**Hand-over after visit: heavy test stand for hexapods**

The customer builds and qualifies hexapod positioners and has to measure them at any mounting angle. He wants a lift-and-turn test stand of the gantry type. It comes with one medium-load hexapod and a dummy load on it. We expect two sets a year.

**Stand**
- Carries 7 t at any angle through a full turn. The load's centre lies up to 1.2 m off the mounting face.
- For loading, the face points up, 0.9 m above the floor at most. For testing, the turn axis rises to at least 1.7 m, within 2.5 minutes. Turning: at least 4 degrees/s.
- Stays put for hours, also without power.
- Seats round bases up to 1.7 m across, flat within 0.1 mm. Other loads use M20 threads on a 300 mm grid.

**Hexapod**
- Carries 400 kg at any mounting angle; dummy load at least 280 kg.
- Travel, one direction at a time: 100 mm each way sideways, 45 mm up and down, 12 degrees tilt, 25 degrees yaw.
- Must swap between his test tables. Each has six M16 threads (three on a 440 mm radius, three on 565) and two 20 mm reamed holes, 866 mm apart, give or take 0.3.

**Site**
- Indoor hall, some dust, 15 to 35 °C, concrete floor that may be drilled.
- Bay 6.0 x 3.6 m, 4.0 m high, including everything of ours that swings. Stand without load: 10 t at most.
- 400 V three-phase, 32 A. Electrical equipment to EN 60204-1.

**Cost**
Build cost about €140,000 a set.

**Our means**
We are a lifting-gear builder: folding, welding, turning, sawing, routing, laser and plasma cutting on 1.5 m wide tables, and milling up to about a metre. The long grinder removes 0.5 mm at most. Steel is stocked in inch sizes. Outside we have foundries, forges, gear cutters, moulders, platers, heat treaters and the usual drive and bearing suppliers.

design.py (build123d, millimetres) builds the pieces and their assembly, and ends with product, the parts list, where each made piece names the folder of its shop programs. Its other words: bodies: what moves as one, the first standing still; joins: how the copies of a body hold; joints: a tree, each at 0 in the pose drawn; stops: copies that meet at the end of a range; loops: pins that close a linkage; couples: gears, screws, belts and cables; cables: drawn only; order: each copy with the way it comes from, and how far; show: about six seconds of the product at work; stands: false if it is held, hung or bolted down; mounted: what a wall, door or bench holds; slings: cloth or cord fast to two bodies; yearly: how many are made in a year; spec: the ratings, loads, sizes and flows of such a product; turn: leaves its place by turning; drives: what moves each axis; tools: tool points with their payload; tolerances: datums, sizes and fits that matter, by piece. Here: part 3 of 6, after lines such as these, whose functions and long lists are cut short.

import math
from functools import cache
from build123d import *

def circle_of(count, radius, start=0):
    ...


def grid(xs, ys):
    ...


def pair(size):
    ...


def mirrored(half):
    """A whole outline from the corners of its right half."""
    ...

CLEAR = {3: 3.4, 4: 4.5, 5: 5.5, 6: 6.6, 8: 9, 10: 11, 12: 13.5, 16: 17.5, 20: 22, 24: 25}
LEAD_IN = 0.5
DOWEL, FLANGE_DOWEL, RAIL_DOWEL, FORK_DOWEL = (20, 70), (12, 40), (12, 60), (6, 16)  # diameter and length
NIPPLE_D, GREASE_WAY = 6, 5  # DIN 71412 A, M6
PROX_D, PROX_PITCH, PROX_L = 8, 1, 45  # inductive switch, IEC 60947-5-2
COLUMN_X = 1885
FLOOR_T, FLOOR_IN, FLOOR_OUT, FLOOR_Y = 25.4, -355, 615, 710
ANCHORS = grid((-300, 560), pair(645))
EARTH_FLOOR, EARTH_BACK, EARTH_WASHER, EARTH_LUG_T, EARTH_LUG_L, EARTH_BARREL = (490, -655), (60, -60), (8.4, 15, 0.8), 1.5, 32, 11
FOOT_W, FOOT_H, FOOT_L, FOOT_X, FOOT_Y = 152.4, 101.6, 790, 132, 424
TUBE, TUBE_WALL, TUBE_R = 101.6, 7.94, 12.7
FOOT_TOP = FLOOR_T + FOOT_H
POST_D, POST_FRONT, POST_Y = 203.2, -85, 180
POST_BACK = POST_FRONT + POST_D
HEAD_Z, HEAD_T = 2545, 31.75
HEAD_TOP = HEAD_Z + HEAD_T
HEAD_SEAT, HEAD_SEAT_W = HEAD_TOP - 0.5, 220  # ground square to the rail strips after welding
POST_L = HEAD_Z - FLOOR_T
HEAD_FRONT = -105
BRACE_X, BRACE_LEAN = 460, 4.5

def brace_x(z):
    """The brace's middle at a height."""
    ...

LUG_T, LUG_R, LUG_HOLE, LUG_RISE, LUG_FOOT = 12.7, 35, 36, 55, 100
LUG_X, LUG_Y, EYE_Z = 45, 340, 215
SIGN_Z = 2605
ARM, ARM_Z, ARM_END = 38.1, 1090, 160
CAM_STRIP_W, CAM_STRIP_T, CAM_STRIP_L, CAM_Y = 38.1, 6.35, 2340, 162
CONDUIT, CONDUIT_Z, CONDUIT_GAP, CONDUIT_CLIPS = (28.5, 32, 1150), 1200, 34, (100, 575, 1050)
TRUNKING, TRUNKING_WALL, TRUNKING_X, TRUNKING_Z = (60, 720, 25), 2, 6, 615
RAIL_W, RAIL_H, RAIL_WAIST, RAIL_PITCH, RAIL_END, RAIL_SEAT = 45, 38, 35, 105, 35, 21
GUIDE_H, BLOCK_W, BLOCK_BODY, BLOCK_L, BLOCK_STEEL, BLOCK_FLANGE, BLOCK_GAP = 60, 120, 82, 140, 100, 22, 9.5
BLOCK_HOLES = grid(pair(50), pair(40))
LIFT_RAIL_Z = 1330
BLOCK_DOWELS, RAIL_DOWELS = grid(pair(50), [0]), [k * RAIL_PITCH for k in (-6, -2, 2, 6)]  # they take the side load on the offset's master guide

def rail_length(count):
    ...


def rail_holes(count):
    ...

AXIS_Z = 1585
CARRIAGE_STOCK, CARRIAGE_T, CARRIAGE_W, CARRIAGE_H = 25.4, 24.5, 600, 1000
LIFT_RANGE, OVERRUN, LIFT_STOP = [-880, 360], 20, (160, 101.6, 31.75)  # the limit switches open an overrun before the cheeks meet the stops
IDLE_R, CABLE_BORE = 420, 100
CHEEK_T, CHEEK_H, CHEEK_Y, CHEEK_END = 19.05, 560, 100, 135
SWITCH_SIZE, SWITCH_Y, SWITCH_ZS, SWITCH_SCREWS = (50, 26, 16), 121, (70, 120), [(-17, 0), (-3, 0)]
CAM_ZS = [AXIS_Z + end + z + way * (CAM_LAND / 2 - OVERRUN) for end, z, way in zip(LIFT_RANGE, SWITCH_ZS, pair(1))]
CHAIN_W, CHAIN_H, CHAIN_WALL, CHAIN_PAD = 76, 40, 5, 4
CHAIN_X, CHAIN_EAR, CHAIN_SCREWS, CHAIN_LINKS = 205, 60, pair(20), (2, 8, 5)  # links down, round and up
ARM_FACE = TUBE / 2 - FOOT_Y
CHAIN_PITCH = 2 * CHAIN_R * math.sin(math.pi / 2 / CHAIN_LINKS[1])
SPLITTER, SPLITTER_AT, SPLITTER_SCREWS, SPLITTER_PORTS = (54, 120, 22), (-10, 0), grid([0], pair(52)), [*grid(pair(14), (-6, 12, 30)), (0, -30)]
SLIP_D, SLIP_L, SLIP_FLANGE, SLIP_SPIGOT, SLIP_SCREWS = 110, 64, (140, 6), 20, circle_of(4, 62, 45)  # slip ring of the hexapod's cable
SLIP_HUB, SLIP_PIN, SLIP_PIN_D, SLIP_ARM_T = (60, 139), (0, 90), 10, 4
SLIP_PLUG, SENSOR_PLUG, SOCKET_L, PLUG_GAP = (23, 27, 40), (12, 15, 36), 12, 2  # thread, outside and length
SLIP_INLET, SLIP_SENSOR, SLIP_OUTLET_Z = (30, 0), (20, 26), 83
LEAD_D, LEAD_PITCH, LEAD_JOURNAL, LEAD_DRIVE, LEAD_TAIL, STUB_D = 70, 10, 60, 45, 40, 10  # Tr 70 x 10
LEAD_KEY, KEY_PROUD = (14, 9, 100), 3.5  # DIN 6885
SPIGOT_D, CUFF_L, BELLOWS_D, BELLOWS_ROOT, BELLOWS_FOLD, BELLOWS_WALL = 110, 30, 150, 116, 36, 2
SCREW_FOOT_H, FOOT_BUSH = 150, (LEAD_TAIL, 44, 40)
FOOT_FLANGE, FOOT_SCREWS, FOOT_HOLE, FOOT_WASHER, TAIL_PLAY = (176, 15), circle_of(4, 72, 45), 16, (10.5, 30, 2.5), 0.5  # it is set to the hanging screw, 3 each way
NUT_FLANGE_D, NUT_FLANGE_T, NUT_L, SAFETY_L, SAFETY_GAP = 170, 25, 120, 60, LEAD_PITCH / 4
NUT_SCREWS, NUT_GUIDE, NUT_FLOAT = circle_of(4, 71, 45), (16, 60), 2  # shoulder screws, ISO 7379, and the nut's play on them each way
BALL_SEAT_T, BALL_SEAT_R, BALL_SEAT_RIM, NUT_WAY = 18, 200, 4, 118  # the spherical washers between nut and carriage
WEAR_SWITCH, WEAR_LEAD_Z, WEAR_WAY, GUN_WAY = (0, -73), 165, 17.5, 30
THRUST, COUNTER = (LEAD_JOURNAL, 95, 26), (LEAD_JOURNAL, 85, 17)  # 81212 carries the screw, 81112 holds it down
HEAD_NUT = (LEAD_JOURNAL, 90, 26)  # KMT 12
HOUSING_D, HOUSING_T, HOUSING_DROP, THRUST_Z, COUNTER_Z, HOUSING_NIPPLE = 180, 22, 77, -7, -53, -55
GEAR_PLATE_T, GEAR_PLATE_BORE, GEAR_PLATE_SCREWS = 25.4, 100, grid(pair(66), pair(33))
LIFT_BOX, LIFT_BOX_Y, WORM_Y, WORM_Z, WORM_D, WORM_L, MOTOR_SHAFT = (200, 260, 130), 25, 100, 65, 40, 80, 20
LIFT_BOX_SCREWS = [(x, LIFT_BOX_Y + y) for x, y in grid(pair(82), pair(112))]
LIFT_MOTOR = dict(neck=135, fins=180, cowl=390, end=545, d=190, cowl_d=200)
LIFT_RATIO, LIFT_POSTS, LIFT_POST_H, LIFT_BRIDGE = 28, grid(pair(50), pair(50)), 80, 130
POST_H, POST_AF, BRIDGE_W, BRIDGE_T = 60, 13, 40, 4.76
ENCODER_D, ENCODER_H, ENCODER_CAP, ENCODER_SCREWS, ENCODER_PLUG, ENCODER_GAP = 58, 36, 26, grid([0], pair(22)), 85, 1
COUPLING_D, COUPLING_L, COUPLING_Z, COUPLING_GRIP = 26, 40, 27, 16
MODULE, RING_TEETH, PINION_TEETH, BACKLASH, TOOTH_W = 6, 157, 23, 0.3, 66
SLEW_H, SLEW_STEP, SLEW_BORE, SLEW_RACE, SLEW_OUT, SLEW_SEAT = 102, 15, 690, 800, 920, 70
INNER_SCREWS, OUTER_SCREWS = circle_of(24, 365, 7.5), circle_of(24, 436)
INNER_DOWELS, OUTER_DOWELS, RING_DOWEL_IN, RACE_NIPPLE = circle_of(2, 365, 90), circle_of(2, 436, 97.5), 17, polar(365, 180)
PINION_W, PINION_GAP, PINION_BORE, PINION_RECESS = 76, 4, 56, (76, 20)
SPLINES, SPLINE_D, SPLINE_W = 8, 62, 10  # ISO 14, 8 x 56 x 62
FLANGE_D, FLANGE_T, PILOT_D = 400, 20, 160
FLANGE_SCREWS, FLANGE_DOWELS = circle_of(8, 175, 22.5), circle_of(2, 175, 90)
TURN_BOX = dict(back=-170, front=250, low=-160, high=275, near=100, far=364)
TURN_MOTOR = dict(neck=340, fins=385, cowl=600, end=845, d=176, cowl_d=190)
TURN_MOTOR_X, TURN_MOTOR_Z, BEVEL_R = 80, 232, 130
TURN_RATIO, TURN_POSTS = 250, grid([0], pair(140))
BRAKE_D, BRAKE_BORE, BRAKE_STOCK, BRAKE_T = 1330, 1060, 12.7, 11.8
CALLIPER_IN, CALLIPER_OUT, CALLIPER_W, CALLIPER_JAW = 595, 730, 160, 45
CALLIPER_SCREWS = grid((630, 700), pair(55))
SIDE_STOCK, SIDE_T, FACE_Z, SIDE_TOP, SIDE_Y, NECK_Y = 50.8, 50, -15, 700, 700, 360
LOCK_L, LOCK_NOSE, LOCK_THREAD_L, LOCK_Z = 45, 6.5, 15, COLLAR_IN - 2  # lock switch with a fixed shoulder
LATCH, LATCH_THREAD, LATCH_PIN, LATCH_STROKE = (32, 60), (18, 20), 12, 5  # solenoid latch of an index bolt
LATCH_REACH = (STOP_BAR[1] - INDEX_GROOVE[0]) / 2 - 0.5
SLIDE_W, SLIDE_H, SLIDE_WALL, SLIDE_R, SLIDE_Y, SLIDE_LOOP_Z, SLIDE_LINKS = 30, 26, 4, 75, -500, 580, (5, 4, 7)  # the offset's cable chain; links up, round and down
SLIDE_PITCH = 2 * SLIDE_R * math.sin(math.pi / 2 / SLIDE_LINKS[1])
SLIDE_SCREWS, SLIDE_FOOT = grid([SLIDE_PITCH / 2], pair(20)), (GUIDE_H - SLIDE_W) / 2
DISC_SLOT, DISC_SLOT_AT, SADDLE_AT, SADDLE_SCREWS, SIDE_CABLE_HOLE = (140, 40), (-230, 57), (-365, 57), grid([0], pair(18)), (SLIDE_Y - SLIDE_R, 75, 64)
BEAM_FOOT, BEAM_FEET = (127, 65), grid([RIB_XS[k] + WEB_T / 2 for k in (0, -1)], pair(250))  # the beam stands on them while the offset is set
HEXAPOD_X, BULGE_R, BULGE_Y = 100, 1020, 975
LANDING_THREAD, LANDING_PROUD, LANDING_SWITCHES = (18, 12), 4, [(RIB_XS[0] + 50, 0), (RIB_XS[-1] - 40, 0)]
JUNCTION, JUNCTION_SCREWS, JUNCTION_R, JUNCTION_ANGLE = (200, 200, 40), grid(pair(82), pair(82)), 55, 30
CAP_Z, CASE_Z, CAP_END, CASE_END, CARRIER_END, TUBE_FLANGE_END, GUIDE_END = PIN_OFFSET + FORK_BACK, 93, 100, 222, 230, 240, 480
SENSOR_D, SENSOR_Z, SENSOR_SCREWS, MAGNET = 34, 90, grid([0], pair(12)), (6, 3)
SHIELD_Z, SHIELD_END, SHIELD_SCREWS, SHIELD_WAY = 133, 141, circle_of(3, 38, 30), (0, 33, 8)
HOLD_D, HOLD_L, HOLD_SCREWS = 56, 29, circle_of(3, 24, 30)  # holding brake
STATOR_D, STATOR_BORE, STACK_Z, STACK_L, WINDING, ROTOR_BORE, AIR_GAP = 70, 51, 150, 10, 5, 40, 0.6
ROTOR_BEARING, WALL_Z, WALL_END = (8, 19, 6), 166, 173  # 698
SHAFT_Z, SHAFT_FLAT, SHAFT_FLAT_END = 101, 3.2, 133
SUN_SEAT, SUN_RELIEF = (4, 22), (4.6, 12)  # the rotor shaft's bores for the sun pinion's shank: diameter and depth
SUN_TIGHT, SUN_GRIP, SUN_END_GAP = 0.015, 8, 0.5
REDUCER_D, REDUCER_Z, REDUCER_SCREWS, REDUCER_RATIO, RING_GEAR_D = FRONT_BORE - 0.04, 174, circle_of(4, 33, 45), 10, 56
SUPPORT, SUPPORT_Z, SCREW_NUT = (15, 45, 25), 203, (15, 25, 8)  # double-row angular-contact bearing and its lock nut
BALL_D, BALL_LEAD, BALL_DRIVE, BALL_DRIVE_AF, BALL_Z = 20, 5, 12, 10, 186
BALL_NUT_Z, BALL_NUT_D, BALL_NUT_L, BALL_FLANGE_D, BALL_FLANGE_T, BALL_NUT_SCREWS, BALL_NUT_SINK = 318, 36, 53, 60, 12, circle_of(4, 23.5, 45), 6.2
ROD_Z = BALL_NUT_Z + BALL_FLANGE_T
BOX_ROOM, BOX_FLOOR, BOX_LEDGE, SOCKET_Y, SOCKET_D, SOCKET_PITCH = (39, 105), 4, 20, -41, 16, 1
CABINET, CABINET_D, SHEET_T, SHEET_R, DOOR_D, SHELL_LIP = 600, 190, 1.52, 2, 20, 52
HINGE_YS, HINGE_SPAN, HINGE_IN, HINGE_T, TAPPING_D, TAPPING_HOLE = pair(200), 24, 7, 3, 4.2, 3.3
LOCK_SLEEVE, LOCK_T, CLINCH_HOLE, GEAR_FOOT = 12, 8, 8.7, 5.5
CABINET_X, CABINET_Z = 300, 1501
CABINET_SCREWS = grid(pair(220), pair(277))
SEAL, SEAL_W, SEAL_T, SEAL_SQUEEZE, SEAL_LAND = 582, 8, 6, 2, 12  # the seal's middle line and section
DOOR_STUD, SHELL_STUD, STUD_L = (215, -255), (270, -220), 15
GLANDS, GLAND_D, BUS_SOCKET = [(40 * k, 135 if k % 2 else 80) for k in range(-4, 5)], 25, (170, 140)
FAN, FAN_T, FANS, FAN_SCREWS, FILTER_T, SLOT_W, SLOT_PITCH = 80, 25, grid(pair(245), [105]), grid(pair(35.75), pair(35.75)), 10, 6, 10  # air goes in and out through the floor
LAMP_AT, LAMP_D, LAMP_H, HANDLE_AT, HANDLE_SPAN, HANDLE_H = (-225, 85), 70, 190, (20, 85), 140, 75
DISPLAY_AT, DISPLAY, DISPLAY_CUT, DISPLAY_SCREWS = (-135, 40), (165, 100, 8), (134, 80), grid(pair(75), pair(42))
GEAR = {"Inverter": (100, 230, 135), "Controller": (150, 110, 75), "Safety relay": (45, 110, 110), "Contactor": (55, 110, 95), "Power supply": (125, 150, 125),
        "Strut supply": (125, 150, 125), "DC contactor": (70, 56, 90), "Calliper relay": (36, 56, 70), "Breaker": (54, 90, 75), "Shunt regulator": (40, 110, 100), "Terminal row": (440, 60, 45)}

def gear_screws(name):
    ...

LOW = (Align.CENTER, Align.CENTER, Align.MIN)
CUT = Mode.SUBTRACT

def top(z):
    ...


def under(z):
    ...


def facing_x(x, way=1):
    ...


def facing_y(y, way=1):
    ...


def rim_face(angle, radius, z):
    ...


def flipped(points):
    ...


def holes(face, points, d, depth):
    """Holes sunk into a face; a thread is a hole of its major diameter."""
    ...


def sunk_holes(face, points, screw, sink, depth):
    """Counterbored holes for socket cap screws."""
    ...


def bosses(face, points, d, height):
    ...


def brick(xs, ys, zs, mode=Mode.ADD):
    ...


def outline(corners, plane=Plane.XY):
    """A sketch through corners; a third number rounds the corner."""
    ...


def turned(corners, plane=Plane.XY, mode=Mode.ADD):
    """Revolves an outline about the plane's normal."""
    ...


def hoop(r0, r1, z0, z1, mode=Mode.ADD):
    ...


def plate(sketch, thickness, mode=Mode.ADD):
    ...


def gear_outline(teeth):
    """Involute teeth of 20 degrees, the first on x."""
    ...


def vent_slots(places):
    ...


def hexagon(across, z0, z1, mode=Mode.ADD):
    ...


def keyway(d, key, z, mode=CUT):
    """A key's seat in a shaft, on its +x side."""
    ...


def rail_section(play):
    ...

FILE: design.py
@cache
def make_rail(count, pinned=False):
    with BuildPart() as part:
        extrude(rail_section(0), amount=rail_length(count) / 2, both=True)
        sunk_holes(top(RAIL_H), grid([0], rail_holes(count)), 12, RAIL_H - RAIL_SEAT, RAIL_H)
        if pinned:
            holes(top(RAIL_H), grid([0], RAIL_DOWELS), RAIL_DOWEL[0], RAIL_H)
    return part.part


@cache
def make_runner_block(hole, pinned=False):
    with BuildPart() as part:
        brick(pair(BLOCK_BODY / 2), pair(BLOCK_L / 2), (BLOCK_GAP, GUIDE_H - 1))
        brick(pair(BLOCK_W / 2), pair(BLOCK_STEEL / 2), (GUIDE_H - BLOCK_FLANGE, GUIDE_H))
        extrude(rail_section(0.05), amount=BLOCK_L, both=True, mode=CUT)
        holes(top(GUIDE_H), BLOCK_HOLES, hole, BLOCK_FLANGE)
        if pinned:
            holes(top(GUIDE_H), BLOCK_DOWELS, FLANGE_DOWEL[0], BLOCK_FLANGE)
    return part.part


LEAD_FOOT = FLOOR_T + SCREW_FOOT_H - FOOT_BUSH[2] - 5
LEAD_FROM, LEAD_TO = FLOOR_T + SCREW_FOOT_H + 5, HEAD_SEAT + COUNTER_Z - COUNTER[2]
LEAD_NUT_Z = HEAD_SEAT + THRUST_Z + THRUST[2]
LIFT_BOX_Z = HEAD_SEAT + HOUSING_T + GEAR_PLATE_T
LEAD_TOP = LIFT_BOX_Z + LIFT_BOX[2]
NUT_PORT = rim_face(0, NUT_FLANGE_D / 2, -NUT_FLANGE_T / 2)


@cache
def make_lead_screw():
    steps = [(LEAD_TAIL - TAIL_PLAY, LEAD_FOOT), (LEAD_D, LEAD_FROM), (LEAD_JOURNAL, LEAD_TO), (LEAD_DRIVE, LEAD_NUT_Z + HEAD_NUT[2] + 3), (STUB_D, LEAD_TOP), (0, LEAD_TOP + COUPLING_Z + COUPLING_GRIP)]
    with BuildPart() as part:
        for (d, z0), (_, z1) in zip(steps, steps[1:]):
            hoop(0, d / 2, z0, z1)
        keyway(LEAD_DRIVE, LEAD_KEY, LIFT_BOX_Z + WORM_Z)
    return part.part


@cache
def make_load_nut():
    """The carriage only rests on its flange, at z = 0. If the cradle lands on anything, the nut runs down its guide screws, for 17 at most, and the seat switch stops the lift within 5.
    Two pins lead the safety nut."""
    with BuildPart() as part:
        hoop(LEAD_D / 2, NUT_FLANGE_D / 2, -NUT_FLANGE_T, 0)
        hoop(LEAD_D / 2, SPIGOT_D / 2, 0, NUT_L - NUT_FLANGE_T)
        holes(top(0), NUT_SCREWS, NUT_GUIDE[0] + 2 * NUT_FLOAT, NUT_FLANGE_T)
        bosses(under(-NUT_FLANGE_T), circle_of(2, 45), 12, 20)
        holes(top(0), [WEAR_SWITCH], PROX_D, NUT_FLANGE_T)
        holes(NUT_PORT, [(0, 0)], NIPPLE_D, 8)
        holes(NUT_PORT, [(0, 0)], GREASE_WAY, NUT_FLANGE_D / 2)
    return part.part


@cache
def make_spherical_washer(cup):
    """The pair stands on z = 0, and lets the nut lie square on its screw however the nut plate was welded."""
    rim = NUT_FLANGE_D / 2
    with BuildPart() as part:
        hoop(NUT_WAY / 2 if cup else SPIGOT_D / 2 + 0.1, rim, 0, BALL_SEAT_T)
        with Locations((0, 0, BALL_SEAT_RIM - math.sqrt(BALL_SEAT_R**2 - rim**2))):
            Sphere(BALL_SEAT_R, mode=CUT if cup else Mode.INTERSECT)
        holes(top(BALL_SEAT_T), [*NUT_SCREWS, WEAR_SWITCH], NUT_GUIDE[0] + 2 * NUT_FLOAT, BALL_SEAT_T)
    return part.part


@cache
def make_safety_nut():
    """It runs unloaded. The load nut sinks toward it as it wears, and after 1 mm the wear switch sees its lug.
    A stripped nut drops 2.5 at most: 250 to 320 kN, which bearing and head nut take."""
    with BuildPart() as part:
        hoop(LEAD_D / 2, SPIGOT_D / 2, -SAFETY_L, 0)
        brick(pair(10), (WEAR_SWITCH[1] - 10, 5 - SPIGOT_D / 2), (-8, 0))
        holes(top(0), circle_of(2, 45), 12.1, 22)
    return part.part


@cache
def make_proximity_switch():
    """Its sensing face lies on z = 0."""
    with BuildPart() as part:
        hoop(0, PROX_D / 2, 0, PROX_L)
    return part.part


@cache
def make_lock_switch():
    """Its shoulder bears on z = 0, so its gap needs no setting."""
    with BuildPart() as part:
        hoop(0, LOCK_NOSE / 2, -LOCK_L, 10)
        hoop(0, PROX_D / 2, -LOCK_THREAD_L, 0)
        hexagon(13, 0, 7)
    return part.part


def latch_pin(play, stroke):
    pin, core = LATCH_PIN / 2 + play, LATCH_PIN / 2 + 2 + play
    return [(0, -LATCH_REACH), (pin, -LATCH_REACH, 0.3), (pin, 10), (core, 10), (core, 35 + stroke), (0, 35 + stroke)]


@cache
def make_bolt_latch():
    """Its spring holds the pin in the index bolt's groove; its coil draws it only while the beam stands on the floor."""
    with BuildPart() as part:
        hoop(0, LATCH_THREAD[0] / 2, -LATCH_THREAD[1], 0)
        hexagon(27, 0, 8)
        turned([(0, 8), (LATCH[0] / 2, 8), (LATCH[0] / 2, LATCH[1], 2), (0, LATCH[1])])
        turned(latch_pin(0.03, LATCH_STROKE), mode=CUT)
    return part.part


@cache
def make_latch_pin():
    with BuildPart() as part:
        turned(latch_pin(0, 0))
    return part.part


@cache
def make_landing_switch():
    """The floor presses its plunger, which closes it 2 before the feet land. It is drawn at rest in one piece"""
    tip = BEAM_FOOT[1] + LANDING_PROUD
    with BuildPart() as part:
        hoop(0, LANDING_THREAD[0] / 2, -LANDING_THREAD[1], 0)
        hexagon(27, 0, 10)
        turned([(0, 10), (13, 10), (13, tip - 14, 2), (6, tip - 14), (6, tip, 2), (0, tip)])
    return part.part


@cache
def make_bellows(length):
    folds = round((length - 2 * CUFF_L) / BELLOWS_FOLD)
    step = (length - 2 * CUFF_L - 8) / folds / 2
    inside = [(SPIGOT_D / 2, 0), (SPIGOT_D / 2, CUFF_L), *[((BELLOWS_D if k % 2 else BELLOWS_ROOT) / 2 - BELLOWS_WALL, CUFF_L + 4 + k * step) for k in range(2 * folds + 1)],
              (SPIGOT_D / 2, length - CUFF_L), (SPIGOT_D / 2, length)]
    with BuildPart() as part:
        turned([(r + BELLOWS_WALL, z) for r, z in inside] + inside[::-1])
    return part.part


@cache
def make_slewing_ring(part_of):
    """Four-point ball ring; its z runs from the disc to the carriage. Its balls are one hoop"""
    race, ball_z = SLEW_RACE / 2, SLEW_H / 2
    with BuildPart() as part:
        if part_of == "inner":
            hoop(SLEW_BORE / 2, race - 1, SLEW_STEP, SLEW_H)
            with Locations((0, 0, ball_z)):
                Torus(race, 14)
            sunk_holes(under(SLEW_STEP), [(x, -y) for x, y in INNER_SCREWS], 16, SLEW_H - SLEW_STEP - SLEW_SEAT, SLEW_H - SLEW_STEP)
            holes(top(SLEW_H), INNER_DOWELS, FLANGE_DOWEL[0], RING_DOWEL_IN + 3)
            holes(top(SLEW_H), [RACE_NIPPLE], GREASE_WAY, ball_z)  # the raceway's grease port
        else:
            hoop(0, SLEW_OUT / 2, 0, SLEW_H - SLEW_STEP)
            if part_of == "toothed":
                plate(Pos(0, 0, SLEW_H - SLEW_STEP - TOOTH_W) * gear_outline(RING_TEETH), TOOTH_W)
            hoop(0, race + 1, 0, SLEW_H, CUT)
            with Locations((0, 0, ball_z)):
                Torus(race, 14.05, mode=CUT)
            holes(under(0), OUTER_SCREWS, 16, 36)
            holes(under(0), flipped(OUTER_DOWELS), FLANGE_DOWEL[0], RING_DOWEL_IN + 3)
    return part.part


@cache
def make_calliper():
    """Its foot lies on z = 0 and its jaws reach toward the turn axis, at -x."""
    track = SLEW_H - BRAKE_T
    with BuildPart() as part:
        brick((CALLIPER_IN, CALLIPER_OUT), pair(CALLIPER_W / 2), (-SLEW_H - CALLIPER_JAW + 10, 0))
        fillet(part.edges().filter_by(Axis.Z), 10)
        hoop(0, BRAKE_D / 2 + 5, -SLEW_H - 0.5, -track + 0.5, CUT)
        holes(top(0), CALLIPER_SCREWS, 16, 32)
    return part.part


def link_cheeks(kind, width, height, wall, pitch):
    """The eyes lie on the origin and the pegs one pitch along x; an end link has one or the other."""
    r, side, lap = height / 2, width / 2, (width - wall) / 2
    for way in pair(1):
        outer, inner = sorted((way * lap, way * side)), sorted((way * (side - wall), way * lap))
        brick((0 if kind != "fixed" else r + 1, pitch - r - 1), pair(r), outer)
        brick((r + 1, pitch if kind != "moving" else pitch - r - 1), pair(r), inner)
        if kind != "fixed":
            bosses(top(outer[0]), [(0, 0)], height, wall / 2)
            holes(top(outer[1]), [(0, 0)], 12.1, wall / 2)
        if kind != "moving":
            bosses(top(inner[0]), [(pitch, 0)], height, wall / 2)
            bosses(top(outer[0]), [(pitch, 0)], 12, wall / 2)

@cache
def make_chain_link(kind):
    """An end link has a floor to screw down."""
    r, side, pitch = CHAIN_H / 2, CHAIN_W / 2, CHAIN_PITCH
    with BuildPart() as part:
        link_cheeks(kind, CHAIN_W, CHAIN_H, CHAIN_WALL, pitch)
        between = pair(side - CHAIN_WALL)
        if kind == "link":
            for x, y in grid((pitch / 4, pitch * 3 / 4), pair(r - CHAIN_WALL / 2)):
                brick((x - 13, x + 13), (y - CHAIN_WALL / 2, y + CHAIN_WALL / 2), pair(side - CHAIN_WALL - 0.2))
                brick((max(x - 13, r + 1), min(x + 13, pitch - r - 1)), (y - CHAIN_WALL / 2, y + CHAIN_WALL / 2), between)
        else:
            x = CHAIN_EAR if kind == "moving" else pitch - CHAIN_EAR
            brick((r + 1, pitch - r - 1), (-r - CHAIN_PAD, CHAIN_WALL - r), between)
            holes(facing_y(CHAIN_WALL - r), grid([-x], CHAIN_SCREWS), CLEAR[6], CHAIN_WALL + CHAIN_PAD)
    return part.part


@cache
def make_slide_link(kind):
    """The chain runs midway between disc and side plate; an end link has a foot on the one or the other."""
    r, waist = SLIDE_H / 2, (SLIDE_H / 2 + 1, SLIDE_PITCH - SLIDE_H / 2 - 1)
    with BuildPart() as part:
        link_cheeks(kind, SLIDE_W, SLIDE_H, SLIDE_WALL, SLIDE_PITCH)
        for way in pair(1):
            brick(waist, sorted((way * r, way * (r - 3))), pair(SLIDE_W / 2))
        if kind != "link":
            way = 1 if kind == "fixed" else -1
            brick(waist, pair(SLIDE_SCREWS[1][1] + 8), sorted((way * SLIDE_W / 2, way * GUIDE_H / 2)))
            holes(top(GUIDE_H / 2), SLIDE_SCREWS, CLEAR[6], GUIDE_H)
    return part.part


SLIP_SOCKETS = [Plane((*SLIP_INLET, -SLIP_SPIGOT), x_dir=(1, 0, 0), z_dir=(0, 0, -1)), rim_face(180, SLIP_HUB[0] / 2, SLIP_OUTLET_Z)]
SENSOR_SOCKET = Plane((*SLIP_SENSOR, -SLIP_SPIGOT), x_dir=(1, 0, 0), z_dir=(0, 0, -1))


def socket_boss(face, plug):
    """A threaded socket, with a collar for its plug to stop on."""
    bosses(face.offset(-5), [(0, 0)], plug[1], 5 + PLUG_GAP)
    bosses(face, [(0, 0)], plug[0], SOCKET_L)


@cache
def make_straight_plug(thread, outside, length):
    with BuildPart() as part:
        turned([(thread / 2, PLUG_GAP), (outside / 2, PLUG_GAP), (outside / 2, PLUG_GAP + length, 2), (0, PLUG_GAP + length), (0, SOCKET_L + 1), (thread / 2, SOCKET_L + 1)])
    return part.part


def slip_hub(play):
    radius, end = SLIP_HUB[0] / 2 + play, SLIP_HUB[1]
    return [(0, 10 - play), (radius + 8, 10 - play), (radius + 8, SLIP_L - 10 + play), (radius, SLIP_L - 10 + play), (radius, end), (0, end)]


@cache
def make_slip_stator():
    """Its flange lies on the carriage, at z = 0."""
    flange, thick = SLIP_FLANGE[0] / 2, SLIP_FLANGE[1]
    with BuildPart() as part:
        turned([(0, -SLIP_SPIGOT), (CABLE_BORE / 2 - 2, -SLIP_SPIGOT, 1), (CABLE_BORE / 2 - 2, 0), (flange, 0), (flange, thick), (SLIP_D / 2, thick), (SLIP_D / 2, SLIP_L, 2), (0, SLIP_L)])
        turned(slip_hub(0.1), mode=CUT)
        holes(top(thick), SLIP_SCREWS, CLEAR[6], thick)
        socket_boss(SLIP_SOCKETS[0], SLIP_PLUG)
        socket_boss(SENSOR_SOCKET, SENSOR_PLUG)
    return part.part


@cache
def make_slip_rotor():
    """Its arm lies in front of the disc, which takes it round by a pin with 1 of play."""
    end = SLIP_HUB[1]
    with BuildPart() as part:
        turned(slip_hub(0))
        brick(pair(10), (0, SLIP_PIN[1] + 10), (end - SLIP_ARM_T, end))
        turned([(0, 0), (SLIP_PIN_D / 2, 0), (SLIP_PIN_D / 2, -25, 2), (0, -25)], Plane((*SLIP_PIN, end)))
        socket_boss(SLIP_SOCKETS[1], SLIP_PLUG)
    return part.part


@cache
def make_saddle():
    """It holds a cable that lies along x."""
    with BuildPart() as part:
        brick(pair(8), pair(26), (0, SHEET_T))
        for grow, mode in ((SHEET_T, Mode.ADD), (0, CUT)):
            half = POWER_D / 2 + grow
            extrude(outline(mirrored([(half, 0), (half, POWER_D + grow, half - 0.5)]), Plane.YZ), amount=8, both=True, mode=mode)
        holes(top(SHEET_T), SADDLE_SCREWS, CLEAR[6], SHEET_T)
    return part.part


@cache
def make_conduit_clip():
    """It is screwed onto a stud at the origin; the conduit lies along y and snaps in along z."""
    with BuildPart() as part:
        brick(pair(9), pair(9), (0, CONDUIT_GAP))
        bosses(facing_y(-9), [(0, CONDUIT_GAP)], CONDUIT[1] + 5, 18)
        holes(facing_y(9), [(0, CONDUIT_GAP)], CONDUIT[1], 18)
        brick(pair(CONDUIT[1]), pair(9), (CONDUIT_GAP + 4, CONDUIT_GAP + CONDUIT[1]), CUT)
        holes(under(0), [(0, 0)], 8, STUD_L + 1)
    return part.part


@cache
def make_trunking():
    """The channel is stitch-welded to the brace. Channel and lid in one piece"""
    wide, long, high = TRUNKING
    with BuildPart() as part:
        Box(*TRUNKING, align=LOW)
        brick(pair(wide / 2 - TRUNKING_WALL), pair(long / 2), (TRUNKING_WALL, high - TRUNKING_WALL), CUT)
    return part.part


@cache
def make_splitter():
    with BuildPart() as part:
        with BuildSketch():
            RectangleRounded(*SPLITTER[:2], 6)
        extrude(amount=SPLITTER[2])
        bosses(top(SPLITTER[2]), SPLITTER_PORTS, 12, 8)
        sunk_holes(top(SPLITTER[2]), SPLITTER_SCREWS, 4, SPLITTER[2] - 5, SPLITTER[2])
    return part.part


@cache
def make_limit_switch():
    with BuildPart() as part:
        Box(*SWITCH_SIZE, align=LOW)
        holes(top(SWITCH_SIZE[2]), SWITCH_SCREWS, CLEAR[4], SWITCH_SIZE[2])
    return part.part


# ================================================================ bought: geared motors
def motor_body(axis, sizes, start, dome, cone=False):
    """Neck, finned frame and fan cowl along a plane's normal, with room for the rotor."""
    d, cowl = sizes["d"], sizes["cowl_d"]
    turned([(0, start), (d * 0.38, start), (d * 0.38, sizes["neck"]), (d * 0.47, sizes["neck"]), (d * 0.47, sizes["neck"] + 12), (d * 0.42, sizes["neck"] + 12), (d * 0.42, sizes["cowl"]), (0, sizes["cowl"])], axis)
    with BuildSketch(axis.offset(sizes["fins"])) as fins, PolarLocations(d * 0.45, 28):
        Rectangle(d * 0.1, 5)
    extrude(fins.sketch, amount=sizes["cowl"] - sizes["fins"])
    rim = [(cowl / 2, sizes["end"] - 1.4 * dome, 8), (cowl / 2 - dome, sizes["end"], 8)] if cone else [(cowl / 2, sizes["end"], dome)]
    revolve(axis * outline([(0, sizes["cowl"]), (cowl / 2, sizes["cowl"]), *rim, (0, sizes["end"])], Plane.XZ), Axis(axis.origin, axis.z_dir))
    for r in range(15, int(cowl / 2 - dome), 15):  # fan grille
        turned([(r - 8, sizes["end"] - 4), (r, sizes["end"] - 4), (r, sizes["end"]), (r - 8, sizes["end"])], axis, CUT)
    turned(rotor_outline(sizes, start, 0.1), axis, CUT)


def rotor_outline(sizes, start, play):
    """Shaft, rotor and brake disc."""
    shaft, core = MOTOR_SHAFT / 2 + play, sizes["d"] / 4 + play
    return [(0, start), (shaft, start), (shaft, sizes["fins"] + 30 - play), (core, sizes["fins"] + 30 - play), (core, sizes["cowl"] - 30 + play), (shaft, sizes["cowl"] - 30 + play),
            (shaft, sizes["cowl"] + 30 - play), (core + 15, sizes["cowl"] + 30 - play), (core + 15, sizes["cowl"] + 42 + play), (0, sizes["cowl"] + 42 + play)]


def terminal_box(face, size, glands):
    with BuildSketch(face) as sketch:
        RectangleRounded(*size[:2], 10)
    extrude(sketch.sketch, amount=size[2])
    with BuildSketch(face.offset(size[2] - 14)) as lid:
        RectangleRounded(size[0] + 6, size[1] + 6, 13)
    extrude(lid.sketch, amount=10)
    for y, z in glands:
        bosses(Plane(face.from_local_coords((size[0] / 2, y, z)), x_dir=face.y_dir, z_dir=face.x_dir).offset(-2), [(0, 0)], 25, 8)


WORM_AXIS = Plane((0, WORM_Y, WORM_Z), x_dir=(0, 1, 0), z_dir=(1, 0, 0))
WHEEL_R = WORM_Y - WORM_D / 2 - 0.5


def hollow_shaft(play):
    return [(0, 2 - 20 * play), (32 + play, 2 - 20 * play), (32 + play, WORM_Z - 15 - play), (WHEEL_R + play, WORM_Z - 15 - play), (WHEEL_R + play, WORM_Z + 15 + play),
            (32 + play, WORM_Z + 15 + play), (32 + play, LIFT_BOX[2]), (0, LIFT_BOX[2])]


@cache
def make_lift_motor():
    """Worm gearbox on z = 0 about the lift screw, its brake motor along x."""
    long, wide, high = LIFT_BOX
    ys = (LIFT_BOX_Y - wide / 2, LIFT_BOX_Y + wide / 2)
    with BuildPart() as part:
        brick(pair(long / 2), ys, (0, high))
        fillet(part.edges().filter_by(Axis.Z), 6)
        for way, y in zip(pair(1), ys):  # two flanges stand proud all round, tapped at their corners
            brick(pair(long / 2 - 12), (y - 6, y + 6), (30, high - 30), CUT)
            holes(facing_y(y, way), grid(pair(long / 2 - 20), (15, high - 15)), 12, 10)
        brick((-long / 2 - 6, -long / 2 + 6), (ys[0] + 25, ys[1] - 25), (30, high - 30), CUT)
        holes(facing_x(-long / 2, -1), grid([y - LIFT_BOX_Y for y in pair(wide / 2 - 20)], (15, high - 15)), 12, 10)
        motor_body(WORM_AXIS, LIFT_MOTOR, long / 2, 26, cone=True)
        terminal_box(Plane((270, WORM_Y - LIFT_MOTOR["d"] * 0.4, WORM_Z), x_dir=(1, 0, 0), z_dir=(0, -1, 0)), (110, 110, 75), [(-25, 40), (25, 40)])
        turned(hollow_shaft(0.1), mode=CUT)
        turned([(0, -70.1), (MOTOR_SHAFT / 2 + 0.1, -70.1), (MOTOR_SHAFT / 2 + 0.1, long), (0, long)], WORM_AXIS, CUT)
        holes(WORM_AXIS.offset(WORM_L / 2 + 1), [(0, 0)], WORM_D + 4, WORM_L + 2)
        holes(top(high), LIFT_BOX_SCREWS, CLEAR[10], high)
        holes(top(high), LIFT_POSTS, 8, 16)
    return part.part


@cache
def make_lift_rotor():
    with BuildPart() as part:
        turned(rotor_outline(LIFT_MOTOR, -70, 0), WORM_AXIS)
        bosses(WORM_AXIS.offset(-WORM_L / 2), [(0, 0)], WORM_D, WORM_L)
    return part.part


@cache
def make_lift_wheel():
    with BuildPart() as part:
        turned(hollow_shaft(0))
        hoop(0, LEAD_DRIVE / 2 + 0.01, 0, LIFT_BOX[2], CUT)
        brick((0, LEAD_DRIVE / 2 + KEY_PROUD + 0.3), pair(LEAD_KEY[0] / 2), (0, LIFT_BOX[2]), CUT)
    return part.part


BEVEL_AXIS = Plane((TURN_MOTOR_X, 0, TURN_MOTOR_Z), x_dir=(1, 0, 0), z_dir=(0, 1, 0))
BEVEL_TIP = math.sqrt(BEVEL_R**2 - (TURN_MOTOR_X - MOTOR_SHAFT / 2) ** 2) + 0.5
PINION_TOP = -CARRIAGE_T - PINION_GAP
SHAFT_END = PINION_TOP - PINION_W + PINION_RECESS[1] + 1


def output_shaft(play):
    """Shaft, shoulder and last wheel of the turn gearbox."""
    far = TURN_BOX["far"] + 12
    return [(0, PINION_TOP), (37.5 + play, PINION_TOP), (37.5 + play, TURN_MOTOR_Z - 30 - play), (BEVEL_R + play, TURN_MOTOR_Z - 30 - play), (BEVEL_R + play, TURN_MOTOR_Z + 30 + play),
            (37.5 + play, TURN_MOTOR_Z + 30 + play), (37.5 + play, far), (0, far)]


@cache
def make_turn_motor():
    """Helical-bevel gearbox with its flange on z = 0; its brake motor stands along y."""
    box, motor = TURN_BOX, TURN_MOTOR
    near, far, front = box["near"], box["far"], box["front"]
    with BuildPart() as part:
        turned([(0, -4), (PILOT_D / 2 - 0.05, -4, 1), (PILOT_D / 2 - 0.05, 0), (FLANGE_D / 2, 0), (FLANGE_D / 2, FLANGE_T, 2), (140, FLANGE_T), (118, FLANGE_T + 25), (118, near), (0, near)])
        side = [(box["back"], box["low"] + 50), (box["back"] + 50, box["low"]), (front - 45, box["low"]), (front, box["low"] + 30), (front, box["high"]), (-40, box["high"]), (box["back"], 110)]
        plate(outline(side, top(near)), far - near)
        brick((-110, front - 50), (box["low"] - 22, box["low"]), (near + 8, far + 12))
        for y0, y1 in ((-128, -85), (140, 185)):  # foot bars across the front
            brick((front - 50, front + 10), (y0, y1), (near - 10, far + 10))
        brick((front, front + 10), (-128, box["high"]), (near + 62, far - 62))
        holes(facing_x(front + 10), [(-106, near + 36), (-106, far - 36), (162, TURN_MOTOR_Z)], 18, 25)
        turned([(0, far), (158, far), (158, far + 6), (120, far + 6), (120, far + 12), (62, far + 12), (62, far + 8), (0, far + 8)])
        bosses(top(far), [(150, 30)], 120, 6)
        brick((TURN_MOTOR_X - 102, TURN_MOTOR_X + 102), (motor["neck"] - 18, motor["neck"]), (TURN_MOTOR_Z - 102, TURN_MOTOR_Z + 102))
        bosses(BEVEL_AXIS.offset(box["high"]), [(0, 0)], 196, motor["neck"] - box["high"])
        motor_body(BEVEL_AXIS, motor, box["high"], 55)
        terminal_box(Plane((TURN_MOTOR_X + 10, 490, TURN_MOTOR_Z + 60)), (130, 160, 100), [(-48, 72), (-8, 72), (42, 72), (-48, 36), (-8, 36)])
        terminal_box(Plane((TURN_MOTOR_X, 720, TURN_MOTOR_Z + 80)), (90, 100, 68), [(-22, 40), (22, 40)])
        bosses(BEVEL_AXIS.offset(motor["end"] - 75), [(0, 0)], motor["cowl_d"] + 3, 10)  # the seam of the fan hood
        bosses(top(TURN_MOTOR_Z + 85), [(TURN_MOTOR_X, 792)], 20, 16)
        with Locations(Pos(TURN_MOTOR_X, 792, TURN_MOTOR_Z + 115) * Rot(0, 90, 0)):  # lifting eye
            Torus(14, 4)
        bosses(BEVEL_AXIS.offset(motor["neck"] - 26), grid(pair(86), pair(86)), 18, 34)  # screws of the motor's flange and of the bottom cover
        bosses(facing_y(box["low"] - 22, -1), grid((-90, 45, 180), (near + 30, TURN_MOTOR_Z + 10, far - 10)), 18, 8)
        turned(output_shaft(0.1), mode=CUT)
        turned([(0, BEVEL_TIP - 10), (MOTOR_SHAFT / 2 + 0.1, BEVEL_TIP - 10), (MOTOR_SHAFT / 2 + 0.1, box["high"]), (0, box["high"])], BEVEL_AXIS, CUT)
        holes(top(FLANGE_T), FLANGE_SCREWS, CLEAR[16], FLANGE_T)
        holes(top(FLANGE_T), FLANGE_DOWELS, FLANGE_DOWEL[0], FLANGE_T)
        holes(top(far + 6), TURN_POSTS, 8, 16)
    return part.part


@cache
def make_turn_rotor():
    with BuildPart() as part:
        turned(rotor_outline(TURN_MOTOR, BEVEL_TIP, 0), BEVEL_AXIS)
    return part.part


@cache
def make_turn_shaft():
    with BuildPart() as part:
        turned(output_shaft(0))
        hoop(0, PINION_BORE / 2 - 0.01, SHAFT_END, PINION_TOP)
        hoop(0, STUB_D / 2, TURN_BOX["far"], TURN_BOX["far"] + 6 + POST_H - 8)
        with Locations((0, 0, SHAFT_END)), PolarLocations(SPLINE_D / 4 - 0.15, SPLINES):
            Box(SPLINE_D / 2 - 0.3, SPLINE_W - 0.1, PINION_TOP - SHAFT_END, align=LOW)
        holes(under(SHAFT_END), [(0, 0)], 16, 36)
    return part.part


def encoder_shaft(play):
    radius = STUB_D / 2 + play
    tip = COUPLING_Z + COUPLING_L - COUPLING_GRIP - LIFT_POST_H - BRIDGE_T
    return [(0, tip), (radius, tip), (radius, 14 - play), (16 + play, 14 - play), (16 + play, 17 + play), (0, 17 + play)]


@cache
def make_lift_encoder():
    """It stands on its bridge, at z = 0; its plug points along x."""
    with BuildPart() as part:
        turned([(0, -4), (ENCODER_CAP / 2, -4, LEAD_IN), (ENCODER_CAP / 2, 0), (ENCODER_D / 2, 0), (ENCODER_D / 2, ENCODER_H, 3), (0, ENCODER_H)])
        bosses(facing_x(0), [(0, ENCODER_H / 2)], 16, ENCODER_PLUG)
        turned(encoder_shaft(0.05), mode=CUT)
        holes(under(0), ENCODER_SCREWS, 4, 9)
    return part.part


@cache
def make_encoder_shaft():
    with BuildPart() as part:
        turned(encoder_shaft(0))
    return part.part


COUPLING_SCREWS = [Plane((0, COUPLING_D / 2, z), x_dir=(1, 0, 0), z_dir=(0, 1, 0)) for z in (7, COUPLING_L - 7)]


@cache
def make_encoder_coupling():
    """Its springy middle gives way to the screw's run-out and end float."""
    with BuildPart() as part:
        hoop(STUB_D / 2, COUPLING_D / 2, 0, COUPLING_L)
        for z in (-4, 0, 4):
            hoop(STUB_D / 2 + 1, COUPLING_D, COUPLING_L / 2 + z - 0.5, COUPLING_L / 2 + z + 0.5, CUT)
        for face in COUPLING_SCREWS:
            holes(face, [(0, 0)], 4, COUPLING_D / 2)
    return part.part


@cache
def make_turn_encoder():
    """It hangs under its bridge, which lies on z = 0, and reads its hub across an air gap."""
    with BuildPart() as part:
        turned([(0, -ENCODER_H), (ENCODER_D / 2, -ENCODER_H, 2), (ENCODER_D / 2, 0), (ENCODER_CAP / 2, 0), (ENCODER_CAP / 2, 8, 3), (0, 8)])
        turned(encoder_hub(ENCODER_GAP), mode=CUT)
        holes(top(0), ENCODER_SCREWS, 4, 9)
    return part.part


HUB_SCREW = Plane((0, 10, -ENCODER_H - 4), x_dir=(1, 0, 0), z_dir=(0, 1, 0))


def encoder_hub(play):
    return [(0, -ENCODER_H - 8), (10 + play, -ENCODER_H - 8), (10 + play, -16 - play), (16 + play, -16 - play), (16 + play, -13 + play), (10 + play, -13 + play), (10 + play, -4 + play), (0, -4 + play)]


@cache
def make_encoder_hub():
    with BuildPart() as part:
        turned(encoder_hub(0))
        hoop(0, STUB_D / 2, -ENCODER_H - 8, -7, CUT)
        holes(HUB_SCREW, [(0, 0)], 4, 8)
    return part.part


# ================================================================ bought: strut drive
@cache
def make_stator():
    low, high, winding = STACK_Z, STACK_Z + STACK_L, STATOR_D / 2 - 2
    with BuildPart() as part:
        turned([(STATOR_BORE / 2, low - WINDING - 2.5), (winding, low - WINDING - 2.5), (winding, low), (STATOR_D / 2, low), (STATOR_D / 2, high), (winding, high),
                (winding, high + WINDING, 1), (STATOR_BORE / 2, high + WINDING, 1)])
    return part.part


def brake_disc(play):
    return [(0, SHIELD_Z - 10 - play), (7 + play, SHIELD_Z - 10 - play), (7 + play, SHIELD_Z - 5.1 - play), (20 + play, SHIELD_Z - 5.1 - play), (20 + play, SHIELD_Z - 0.1 + play), (0, SHIELD_Z - 0.1 + play)]


@cache
def make_holding_brake():
    with BuildPart() as part:
        hoop(7.5, HOLD_D / 2, SHIELD_Z - HOLD_L, SHIELD_Z)
        turned(brake_disc(0.1), mode=CUT)
        holes(top(SHIELD_Z), HOLD_SCREWS, 3.2, HOLD_L)
    return part.part


@cache
def make_brake_disc():
    with BuildPart() as part:
        turned(brake_disc(0))
        with BuildSketch(top(SHAFT_Z)):
            Circle(ROTOR_BEARING[0] / 2 + 0.01)
            split(bisect_by=Plane.XZ.offset(-SHAFT_FLAT - 0.02))
        extrude(amount=SHIELD_Z - SHAFT_Z, mode=CUT)
    return part.part


@cache
def make_strut_encoder():
    with BuildPart() as part:
        hoop(0, SENSOR_D / 2, SENSOR_Z, SENSOR_Z + 3)
        hoop(0, 7, SENSOR_Z + 3, SHAFT_Z - MAGNET[1] - 1)
        holes(top(SENSOR_Z + 3), SENSOR_SCREWS, CLEAR[3], 3)
    return part.part


PLANET_Z, CARRIER_Z, SCREW_NUT_Z = REDUCER_Z + 2, BALL_Z - 1.5, SUPPORT_Z - SCREW_NUT[2]
SUN_D = RING_GEAR_D / (REDUCER_RATIO - 1)


@cache
def make_ring_gear():
    with BuildPart() as part:
        turned([(6, REDUCER_Z), (REDUCER_D / 2, REDUCER_Z, LEAD_IN), (REDUCER_D / 2, SUPPORT_Z), (18.5, SUPPORT_Z), (18.5, SCREW_NUT_Z - 0.4), (RING_GEAR_D / 2, SCREW_NUT_Z - 0.4),
                (RING_GEAR_D / 2, PLANET_Z - 0.1), (6, PLANET_Z - 0.1)])
        sunk_holes(under(REDUCER_Z), REDUCER_SCREWS, 4, 6, SUPPORT_Z - REDUCER_Z)
    return part.part


def screw_drive(play, z0, z1, mode):
    with BuildSketch(top(z0)) as sketch:
        Circle(BALL_DRIVE / 2 + play)
        Rectangle(BALL_DRIVE * 2, BALL_DRIVE_AF + 2 * play, mode=Mode.INTERSECT)
    extrude(sketch.sketch, amount=z1 - z0, mode=mode)


@cache
def make_planet_carrier():
    with BuildPart() as part:
        hoop(0, RING_GEAR_D / 2 - 0.1, CARRIER_Z, SCREW_NUT_Z - 0.5)
        bosses(top(PLANET_Z), circle_of(3, (RING_GEAR_D + SUN_D) / 4), (RING_GEAR_D - SUN_D) / 2 - 0.4, CARRIER_Z - PLANET_Z)
        screw_drive(0.01, BALL_Z - 0.5, SCREW_NUT_Z, CUT)
    return part.part


@cache
def make_sun_pinion():
    """Its shank is held only at the far end, so it has no play in turning and still centres itself between the planets."""
    shank_r, foot, tip = (SUN_SEAT[0] + SUN_TIGHT) / 2, WALL_END - SUN_RELIEF[1] - SUN_GRIP - LEAD_IN, CARRIER_Z - SUN_END_GAP
    with BuildPart() as part:
        turned([(0, foot), (shank_r, foot, LEAD_IN), (shank_r, PLANET_Z), (SUN_D / 2, PLANET_Z), (SUN_D / 2, tip, LEAD_IN), (0, tip)])
    return part.part


@cache
def make_ball_screw():
    with BuildPart() as part:
        hoop(0, BALL_D / 2, SUPPORT_Z + SUPPORT[2], GUIDE_END)
        hoop(0, SUPPORT[0] / 2, SCREW_NUT_Z, SUPPORT_Z + SUPPORT[2])
        screw_drive(0, BALL_Z, SCREW_NUT_Z, Mode.ADD)
    return part.part


@cache
def make_ball_nut():
    """Its flange is round and its screws are sunk, so it shows the reference switch the same face however the rod twists."""
    with BuildPart() as part:
        hoop(BALL_D / 2, BALL_FLANGE_D / 2, BALL_NUT_Z, ROD_Z)
        hoop(BALL_D / 2, BALL_NUT_D / 2, ROD_Z, BALL_NUT_Z + BALL_NUT_L)
        sunk_holes(under(BALL_NUT_Z), BALL_NUT_SCREWS, 6, BALL_NUT_SINK, BALL_FLANGE_T)
    return part.part


@cache
def make_bearing_ring(size, race, bead, inner):
    """Either ring of a ball bearing; the balls are drawn as a bead on one of them, which stands out from the race or into it."""
    bore, outside, width = size
    play = 0 if inner else 0.03
    land = width / 3 - math.copysign(play, bead)
    track = [(race + play, 0), (race + play, land), (race + bead + play, land), (race + bead + play, width - land), (race + play, width - land), (race + play, width)]
    seat = bore / 2 if inner else outside / 2
    with BuildPart() as part:
        turned([*track, (seat, width), (seat, 0)])
    return part.part


@cache
def make_socket():
    with BuildPart() as part:
        hoop(0, SOCKET_D / 2, -8, 0)
        hexagon(18, 0, 3)
        hoop(0, 6, 3, 11)
    return part.part


@cache
def make_socket_cap():
    with BuildPart() as part:
        hoop(0, 7.5, 4, 13)
        hoop(0, 6, 4, 11, CUT)
    return part.part


@cache
def make_plug():
    """An angled plug on its socket; its lead leaves toward -y."""
    with BuildPart() as part:
        hoop(0, 8, 4, 22)
        bosses(facing_y(0, -1), [(0, 16)], 11, 18)
        hoop(0, 6, 4, 11, CUT)
    return part.part


@cache
def make_junction_box():
    """Box and lid in one piece"""
    long, wide, high = JUNCTION
    with BuildPart() as part:
        with BuildSketch():
            RectangleRounded(long, wide, 10)
        extrude(amount=high)
        holes(under(0), [(0, 0)], long - 60, high - 5)
        holes(top(high), circle_of(6, JUNCTION_R, JUNCTION_ANGLE), SOCKET_D, 5)
        sunk_holes(top(high), JUNCTION_SCREWS, 6, high - 8, high)
    return part.part


# ================================================================ bought: switchgear
# Buttons and selectors are drawn at rest, each in one piece
@cache
def make_twin_button():
    with BuildPart() as part:
        hoop(0, 11, -42, 0)
        with BuildSketch():
            SlotOverall(54, 30, rotation=90)
        extrude(amount=10)
        for y in pair(14):
            brick(pair(9), (y - 8, y + 8), (10, 13))
    return part.part


@cache
def make_selector():
    with BuildPart() as part:
        hoop(0, 11, -42, 0)
        turned([(0, 0), (15, 0), (15, 11, 2), (0, 11)])
        brick(pair(4), pair(13), (11, 26))
    return part.part


@cache
def make_stop_button():
    with BuildPart() as part:
        hoop(0, 11, -42, 0)
        turned([(0, 0), (15, 0), (15, 22), (20, 24), (20, 38, 5), (0, 40)])
    return part.part


@cache
def make_isolator():
    with BuildPart() as part:
        hoop(0, 11, -60, 0)
        with BuildSketch():
            RectangleRounded(66, 66, 6)
        extrude(amount=8)
    return part.part


@cache
def make_isolator_knob():
    with BuildPart() as part:
        turned([(0, 8), (29, 8), (29, 22, 2), (0, 22)])
        brick(pair(7), pair(29), (22, 38))
    return part.part


@cache
def make_display():
    with BuildPart() as part:
        with BuildSketch():
            RectangleRounded(*DISPLAY[:2], 5)
        extrude(amount=DISPLAY[2])
        brick((-62, 28), (-18, 36), (DISPLAY[2] - 1, DISPLAY[2]), CUT)
        holes(under(0), DISPLAY_SCREWS, 3, 6)
        with BuildSketch():
            RectangleRounded(DISPLAY_CUT[0] - 0.2, DISPLAY_CUT[1] - 0.2, 1)
        extrude(amount=-35)
    return part.part


@cache
def make_signal_lamp(part_of):
    low, high = LAMP_H * 0.25, LAMP_H * 0.58
    with BuildPart() as part:
        if part_of == "foot":
            hoop(0, 11, -20, 0)
            hoop(0, LAMP_D / 2, 0, low)
        elif part_of == "light":
            hoop(0, LAMP_D / 2, low, high)
        else:
            turned([(0, high), (LAMP_D / 2, high), (LAMP_D / 2, LAMP_H, 4), (0, LAMP_H)])
    return part.part


@cache
def make_handle():
    with BuildPart() as part:
        with BuildLine(Plane.XZ):
            FilletPolyline((-HANDLE_SPAN / 2, 0), (-HANDLE_SPAN / 2, HANDLE_H), (HANDLE_SPAN / 2, HANDLE_H), (HANDLE_SPAN / 2, 0), radius=20)
        with BuildSketch(), Locations((-HANDLE_SPAN / 2, 0)):
            Circle(6)
        sweep()
        holes(under(0), grid(pair(HANDLE_SPAN / 2), [0]), 6, 14)
    return part.part


@cache
def make_gland():
    with BuildPart() as part:
        hoop(0, GLAND_D / 2, -10, 0)
        hexagon(29, 0, 6)
        turned([(0, 6), (14, 6), (14, 28, 4), (0, 28)])
        hoop(0, 9, -10, 28, CUT)
    return part.part


@cache
def make_earth_lug():
    """Its barrel points along y."""
    with BuildPart() as part:
        bosses(top(0), [(0, 0)], 16, EARTH_LUG_T)
        brick(pair(4), (0, 16), (0, EARTH_LUG_T))
        bosses(facing_y(13), [(0, EARTH_BARREL / 2)], EARTH_BARREL, EARTH_LUG_L - 13)
        holes(top(EARTH_LUG_T), [(0, 0)], EARTH_WASHER[0], EARTH_LUG_T)
    return part.part


@cache
def make_fan():
    """Frame, hub and blades in one piece"""
    with BuildPart() as part:
        with BuildSketch():
            RectangleRounded(FAN, FAN, 4)
            Circle(FAN / 2 - 2, mode=CUT)
            Circle(16)
            with PolarLocations(27, 7):
                Rectangle(24, 2)
        extrude(amount=FAN_T)
        holes(top(FAN_T), FAN_SCREWS, 4, FAN_T)
    return part.part


@cache
def make_vent_filter():
    """Its mat is left out"""
    with BuildPart() as part:
        with BuildSketch():
            RectangleRounded(FAN + 4, FAN + 4, 6)
        extrude(amount=FILTER_T)
        plate(vent_slots([(0, 0)]), FILTER_T, CUT)
        holes(top(FILTER_T), FAN_SCREWS, CLEAR[4], FILTER_T)
    return part.part


@cache
def make_thin_nut(thread, across):
    with BuildPart() as part:
        hexagon(across, 0, 3.5)
        hoop(0, thread / 2, 0, 3.5, CUT)
    return part.part


@cache
def make_lock():
    with BuildPart() as part:
        with BuildSketch():
            RectangleRounded(28, 44, 8)
        extrude(amount=LOCK_T + 6)
        hoop(0, LOCK_SLEEVE / 2, -DOOR_D, 0)
        sunk_holes(top(LOCK_T + 6), [(0, 0)], 6, 6, LOCK_T + 6 + DOOR_D)
    return part.part


@cache
def make_hinge():
    """Drawn shut, in one piece"""
    with BuildPart() as part:
        brick(pair(25), (HINGE_IN - HINGE_SPAN - 7, HINGE_IN + 7), (0, HINGE_T))
        bosses(facing_x(-25), [(-4, HINGE_T + 1)], 8, 50)
        holes(top(HINGE_T), grid([0], (HINGE_IN - HINGE_SPAN, HINGE_IN)), 4.5, HINGE_T)
    return part.part


@cache
def make_door_seal():
    """The shut door presses it a third of its thickness onto the rim."""
    with BuildPart() as part:
        with BuildSketch():
            Rectangle(SEAL + SEAL_W, SEAL + SEAL_W)
            Rectangle(SEAL - SEAL_W, SEAL - SEAL_W, mode=CUT)
        extrude(amount=SEAL_T)
    return part.part


@cache
def make_gear(name):
    """A case with two feet."""
    with BuildPart() as part:
        Box(*GEAR[name], align=LOW)
        chamfer(part.edges().group_by(Axis.Z)[-1], 4)
        with Locations(*gear_screws(name)):
            Box(18, 18, GEAR_FOOT, align=LOW)
        holes(top(GEAR_FOOT), gear_screws(name), CLEAR[4], GEAR_FOOT)
    return part.part


# ================================================================ where each copy goes, and when
# Screws are of class 10.9 or better; all but those of covers, clamps and earth studs are set with medium threadlocker.
PLACES, BODIES, JOINS, NAMED = {}, {"frame": []}, [], {}
X, Y, Z, HERE, FLIP = Vector(1, 0, 0), Vector(0, 1, 0), Vector(0, 0, 1), Location(), Rot(180, 0, 0)
SIDES = {"drive": Rot(0, 0, 180) * Pos(COLUMN_X, 0, 0), "idle": Pos(COLUMN_X, 0, 0)}
CRADLE = Pos(0, 0, AXIS_Z)
HEXAPOD = CRADLE * Pos(HEXAPOD_X, 0, FACE_Z) * FLIP

def point(frame, *at):
    return [round(c, 4) for c in (frame * Pos(*at)).position]


def heading(frame, way):
    return [round(c, 6) for c in (frame * Pos(way)).position - frame.position]


def outward(x, z=AXIS_Z):
    return Plane((x, 0, z), x_dir=Y, z_dir=X).location


def inward(x, z=AXIS_Z):
    return Plane((x, 0, z), x_dir=-Y, z_dir=-X).location


def sideways(x, y, z):
    return Plane((x, y, z), x_dir=X, z_dir=-Y).location


def each(frame, points, z=0):
    return [frame * Pos(x, y, z) for x, y in points]


def joined(how, firsts, seconds):
    JOINS.extend([a, b, how] for a in firsts for b in seconds)


def paired(how, firsts, seconds):
    JOINS.extend([a, b, how] for a, b in zip(firsts, seconds))


class Bench:
    """The steps that build one group, in a frame of its own."""

    def __init__(self, frame, body):
        self.frame, self.body, self.steps = frame, body, []

    def place(self, piece, places=HERE, body=None):
        names = []
        for at in places if isinstance(places, list) else [places]:
            PLACES.setdefault(piece, []).append(self.frame * at)
            names.append(f"{piece}-{len(PLACES[piece])}")
        BODIES.setdefault(body or self.body, []).extend(names)
        return names

    def put(self, names, way=None, travel=0, **more):
        self.steps.append({"put": names, **({"from": heading(self.frame, way), "travel": travel} if way else {}), **more})
        return names

    def fit(self, piece, places=HERE, way=None, travel=0, body=None, **more):
        return self.put(self.place(piece, places, body), way, travel, **more)

    def screws(self, piece, face, points, z=0, body=None, clear=25):
        """Screws or nuts that bear on a face at height z, put in from above it."""
        length = float(piece.rpartition("x")[2]) if "screw" in piece or "bolt" in piece else 15
        return self.fit(piece, each(face, points, z), Vector(heading(face, Z)), length + clear, body)

    def bring(self, name, group, way, travel, **more):
        self.steps.append({"group": name, "steps": group.steps})
        self.put(["@" + name], way, travel, **more)


def turned_over(face, z=0):
    """The underside of a face; points keep their x and change the sign of y."""
    return face * Pos(0, 0, z) * FLIP


def lay_dowels(bench, piece, places, way, travel, seat):
    """Dowels that are pressed into a copy."""
    joined("press", seat, bench.fit(piece, places, way, travel))


CONDUIT_FACE = Pos(brace_x(CONDUIT_Z), -FOOT_Y, CONDUIT_Z) * Rot(0, -BRACE_LEAN, 0) * outward(TUBE / 2, 0)
TRUNKING_FACE = Pos(brace_x(TRUNKING_Z), -FOOT_Y, TRUNKING_Z) * Rot(0, -BRACE_LEAN, 0) * sideways(TRUNKING_X, -TUBE / 2, 0)


def lay_frame(side):
    """MAG fillet welds; the frame is stress-relieved before its rail strips go on."""
    weld = Bench(SIDES[side], "frame")
    floor = weld.fit("Floor plate")
    posts = weld.fit("Post", [Pos(POST_FRONT + POST_D / 2, y, FLOOR_T + POST_L / 2) for y in pair(POST_Y)], Z, 50)
    inner = POST_Y - TUBE / 2
    stops = [weld.fit("Lift stop", [sideways(POST_FRONT + POST_D / 2, y, AXIS_Z + end + way * (CHEEK_H + LIFT_STOP[1]) / 2) for y in (LIFT_STOP[2] - inner, inner)], X, 200)
             for end, way in zip(LIFT_RANGE, pair(1))]
    cross = weld.fit("Cross tube", sideways(POST_BACK + TUBE / 2, 0, FLOOR_T + TUBE / 2), X, 50)
    feet = weld.fit("Foot tube", each(outward(FOOT_X, FLOOR_T + FOOT_H / 2), grid(pair(FOOT_Y), [0])), Z, 120)
    strip = weld.fit("Cam strip", outward(POST_BACK, LIFT_RAIL_Z) * Pos(CAM_Y, 0), X, 50)
    cams = weld.fit("Switch cam", [sideways(POST_BACK + CAM_STRIP_T, CAM_Y, z) * Rot(0, 0, -90) for z in CAM_ZS], X, 50)
    middle = (FOOT_TOP + HEAD_Z) / 2
    braces = weld.fit("Brace", [Pos(brace_x(middle), y, middle) * Rot(0, -BRACE_LEAN, 0) for y in pair(FOOT_Y)], Z, 50)
    head = weld.fit("Head plate", Pos(0, 0, HEAD_Z), Z, 50)
    arm = weld.fit("Chain arm", sideways(0, ARM_FACE, ARM_Z), -X, 50)
    lugs = weld.fit("Lifting lug", [sideways(LUG_X, y + LUG_T / 2, HEAD_TOP + LUG_RISE) for y in pair(LUG_Y)], Z, 50)
    brace_back = brace_x(EYE_Z) + TUBE / 2 / math.cos(math.radians(BRACE_LEAN))
    eyes = weld.fit("Lifting lug", [sideways(brace_back, y + LUG_T / 2, EYE_Z) * Rot(0, 0, BRACE_LEAN - 90) * Pos(0, LUG_RISE) for y in pair(FOOT_Y)], X, 50)
    sign = weld.fit("Sign plate", inward(HEAD_FRONT, SIGN_Z), -X, 50)
    straps = weld.fit("Cabinet strap", [sideways(CABINET_X, -FOOT_Y - TUBE / 2, CABINET_Z + z) for z in pair(CABINET_SCREWS[-1][1])], -Y, 50)
    strips = weld.fit("Rail strip", each(inward(POST_FRONT, LIFT_RAIL_Z), grid(pair(POST_Y)[::-1], [0])), -X, 50)
    joined("weld", floor, posts + cross + feet)
    joined("weld", head, posts + braces + lugs + sign)
    joined("weld", cross, feet)
    joined("weld", strip, posts[1:] + cams)
    joined("weld", straps + arm, braces[:1])
    for firsts, seconds in ((strips, posts), (braces, feet), (eyes, braces), (stops[0], posts), (stops[1], posts)):
        paired("weld", firsts, seconds)
    joined("weld", braces[:1], weld.fit("Weld stud", each(CONDUIT_FACE, grid([0], CONDUIT_CLIPS)), X, 20))
    joined("weld", braces[:1], weld.fit("Trunking", TRUNKING_FACE, -Y, 20))
    return weld, stops


def lay_rails(bench, pieces, face, spacing, count):
    rails = [bench.place(piece, face * Pos(x, 0))[0] for piece, x in zip(pieces, pair(spacing))]
    bench.put(rails, Vector(heading(face, Z)), 80)
    bench.screws("Cap screw M12x40", face, grid(pair(spacing), rail_holes(count)), RAIL_SEAT)


def lay_anchors(side):
    """Their holes are drilled through the floor plate, where the column stands."""
    bench = Bench(SIDES[side], "frame")
    bench.fit("Anchor stud", each(HERE, ANCHORS), Z, 40)
    bench.fit("Washer", each(HERE, ANCHORS, FLOOR_T), Z, 60)
    bench.fit("Nut", each(HERE, ANCHORS, FLOOR_T + 3), Z, 60)
    return bench.steps
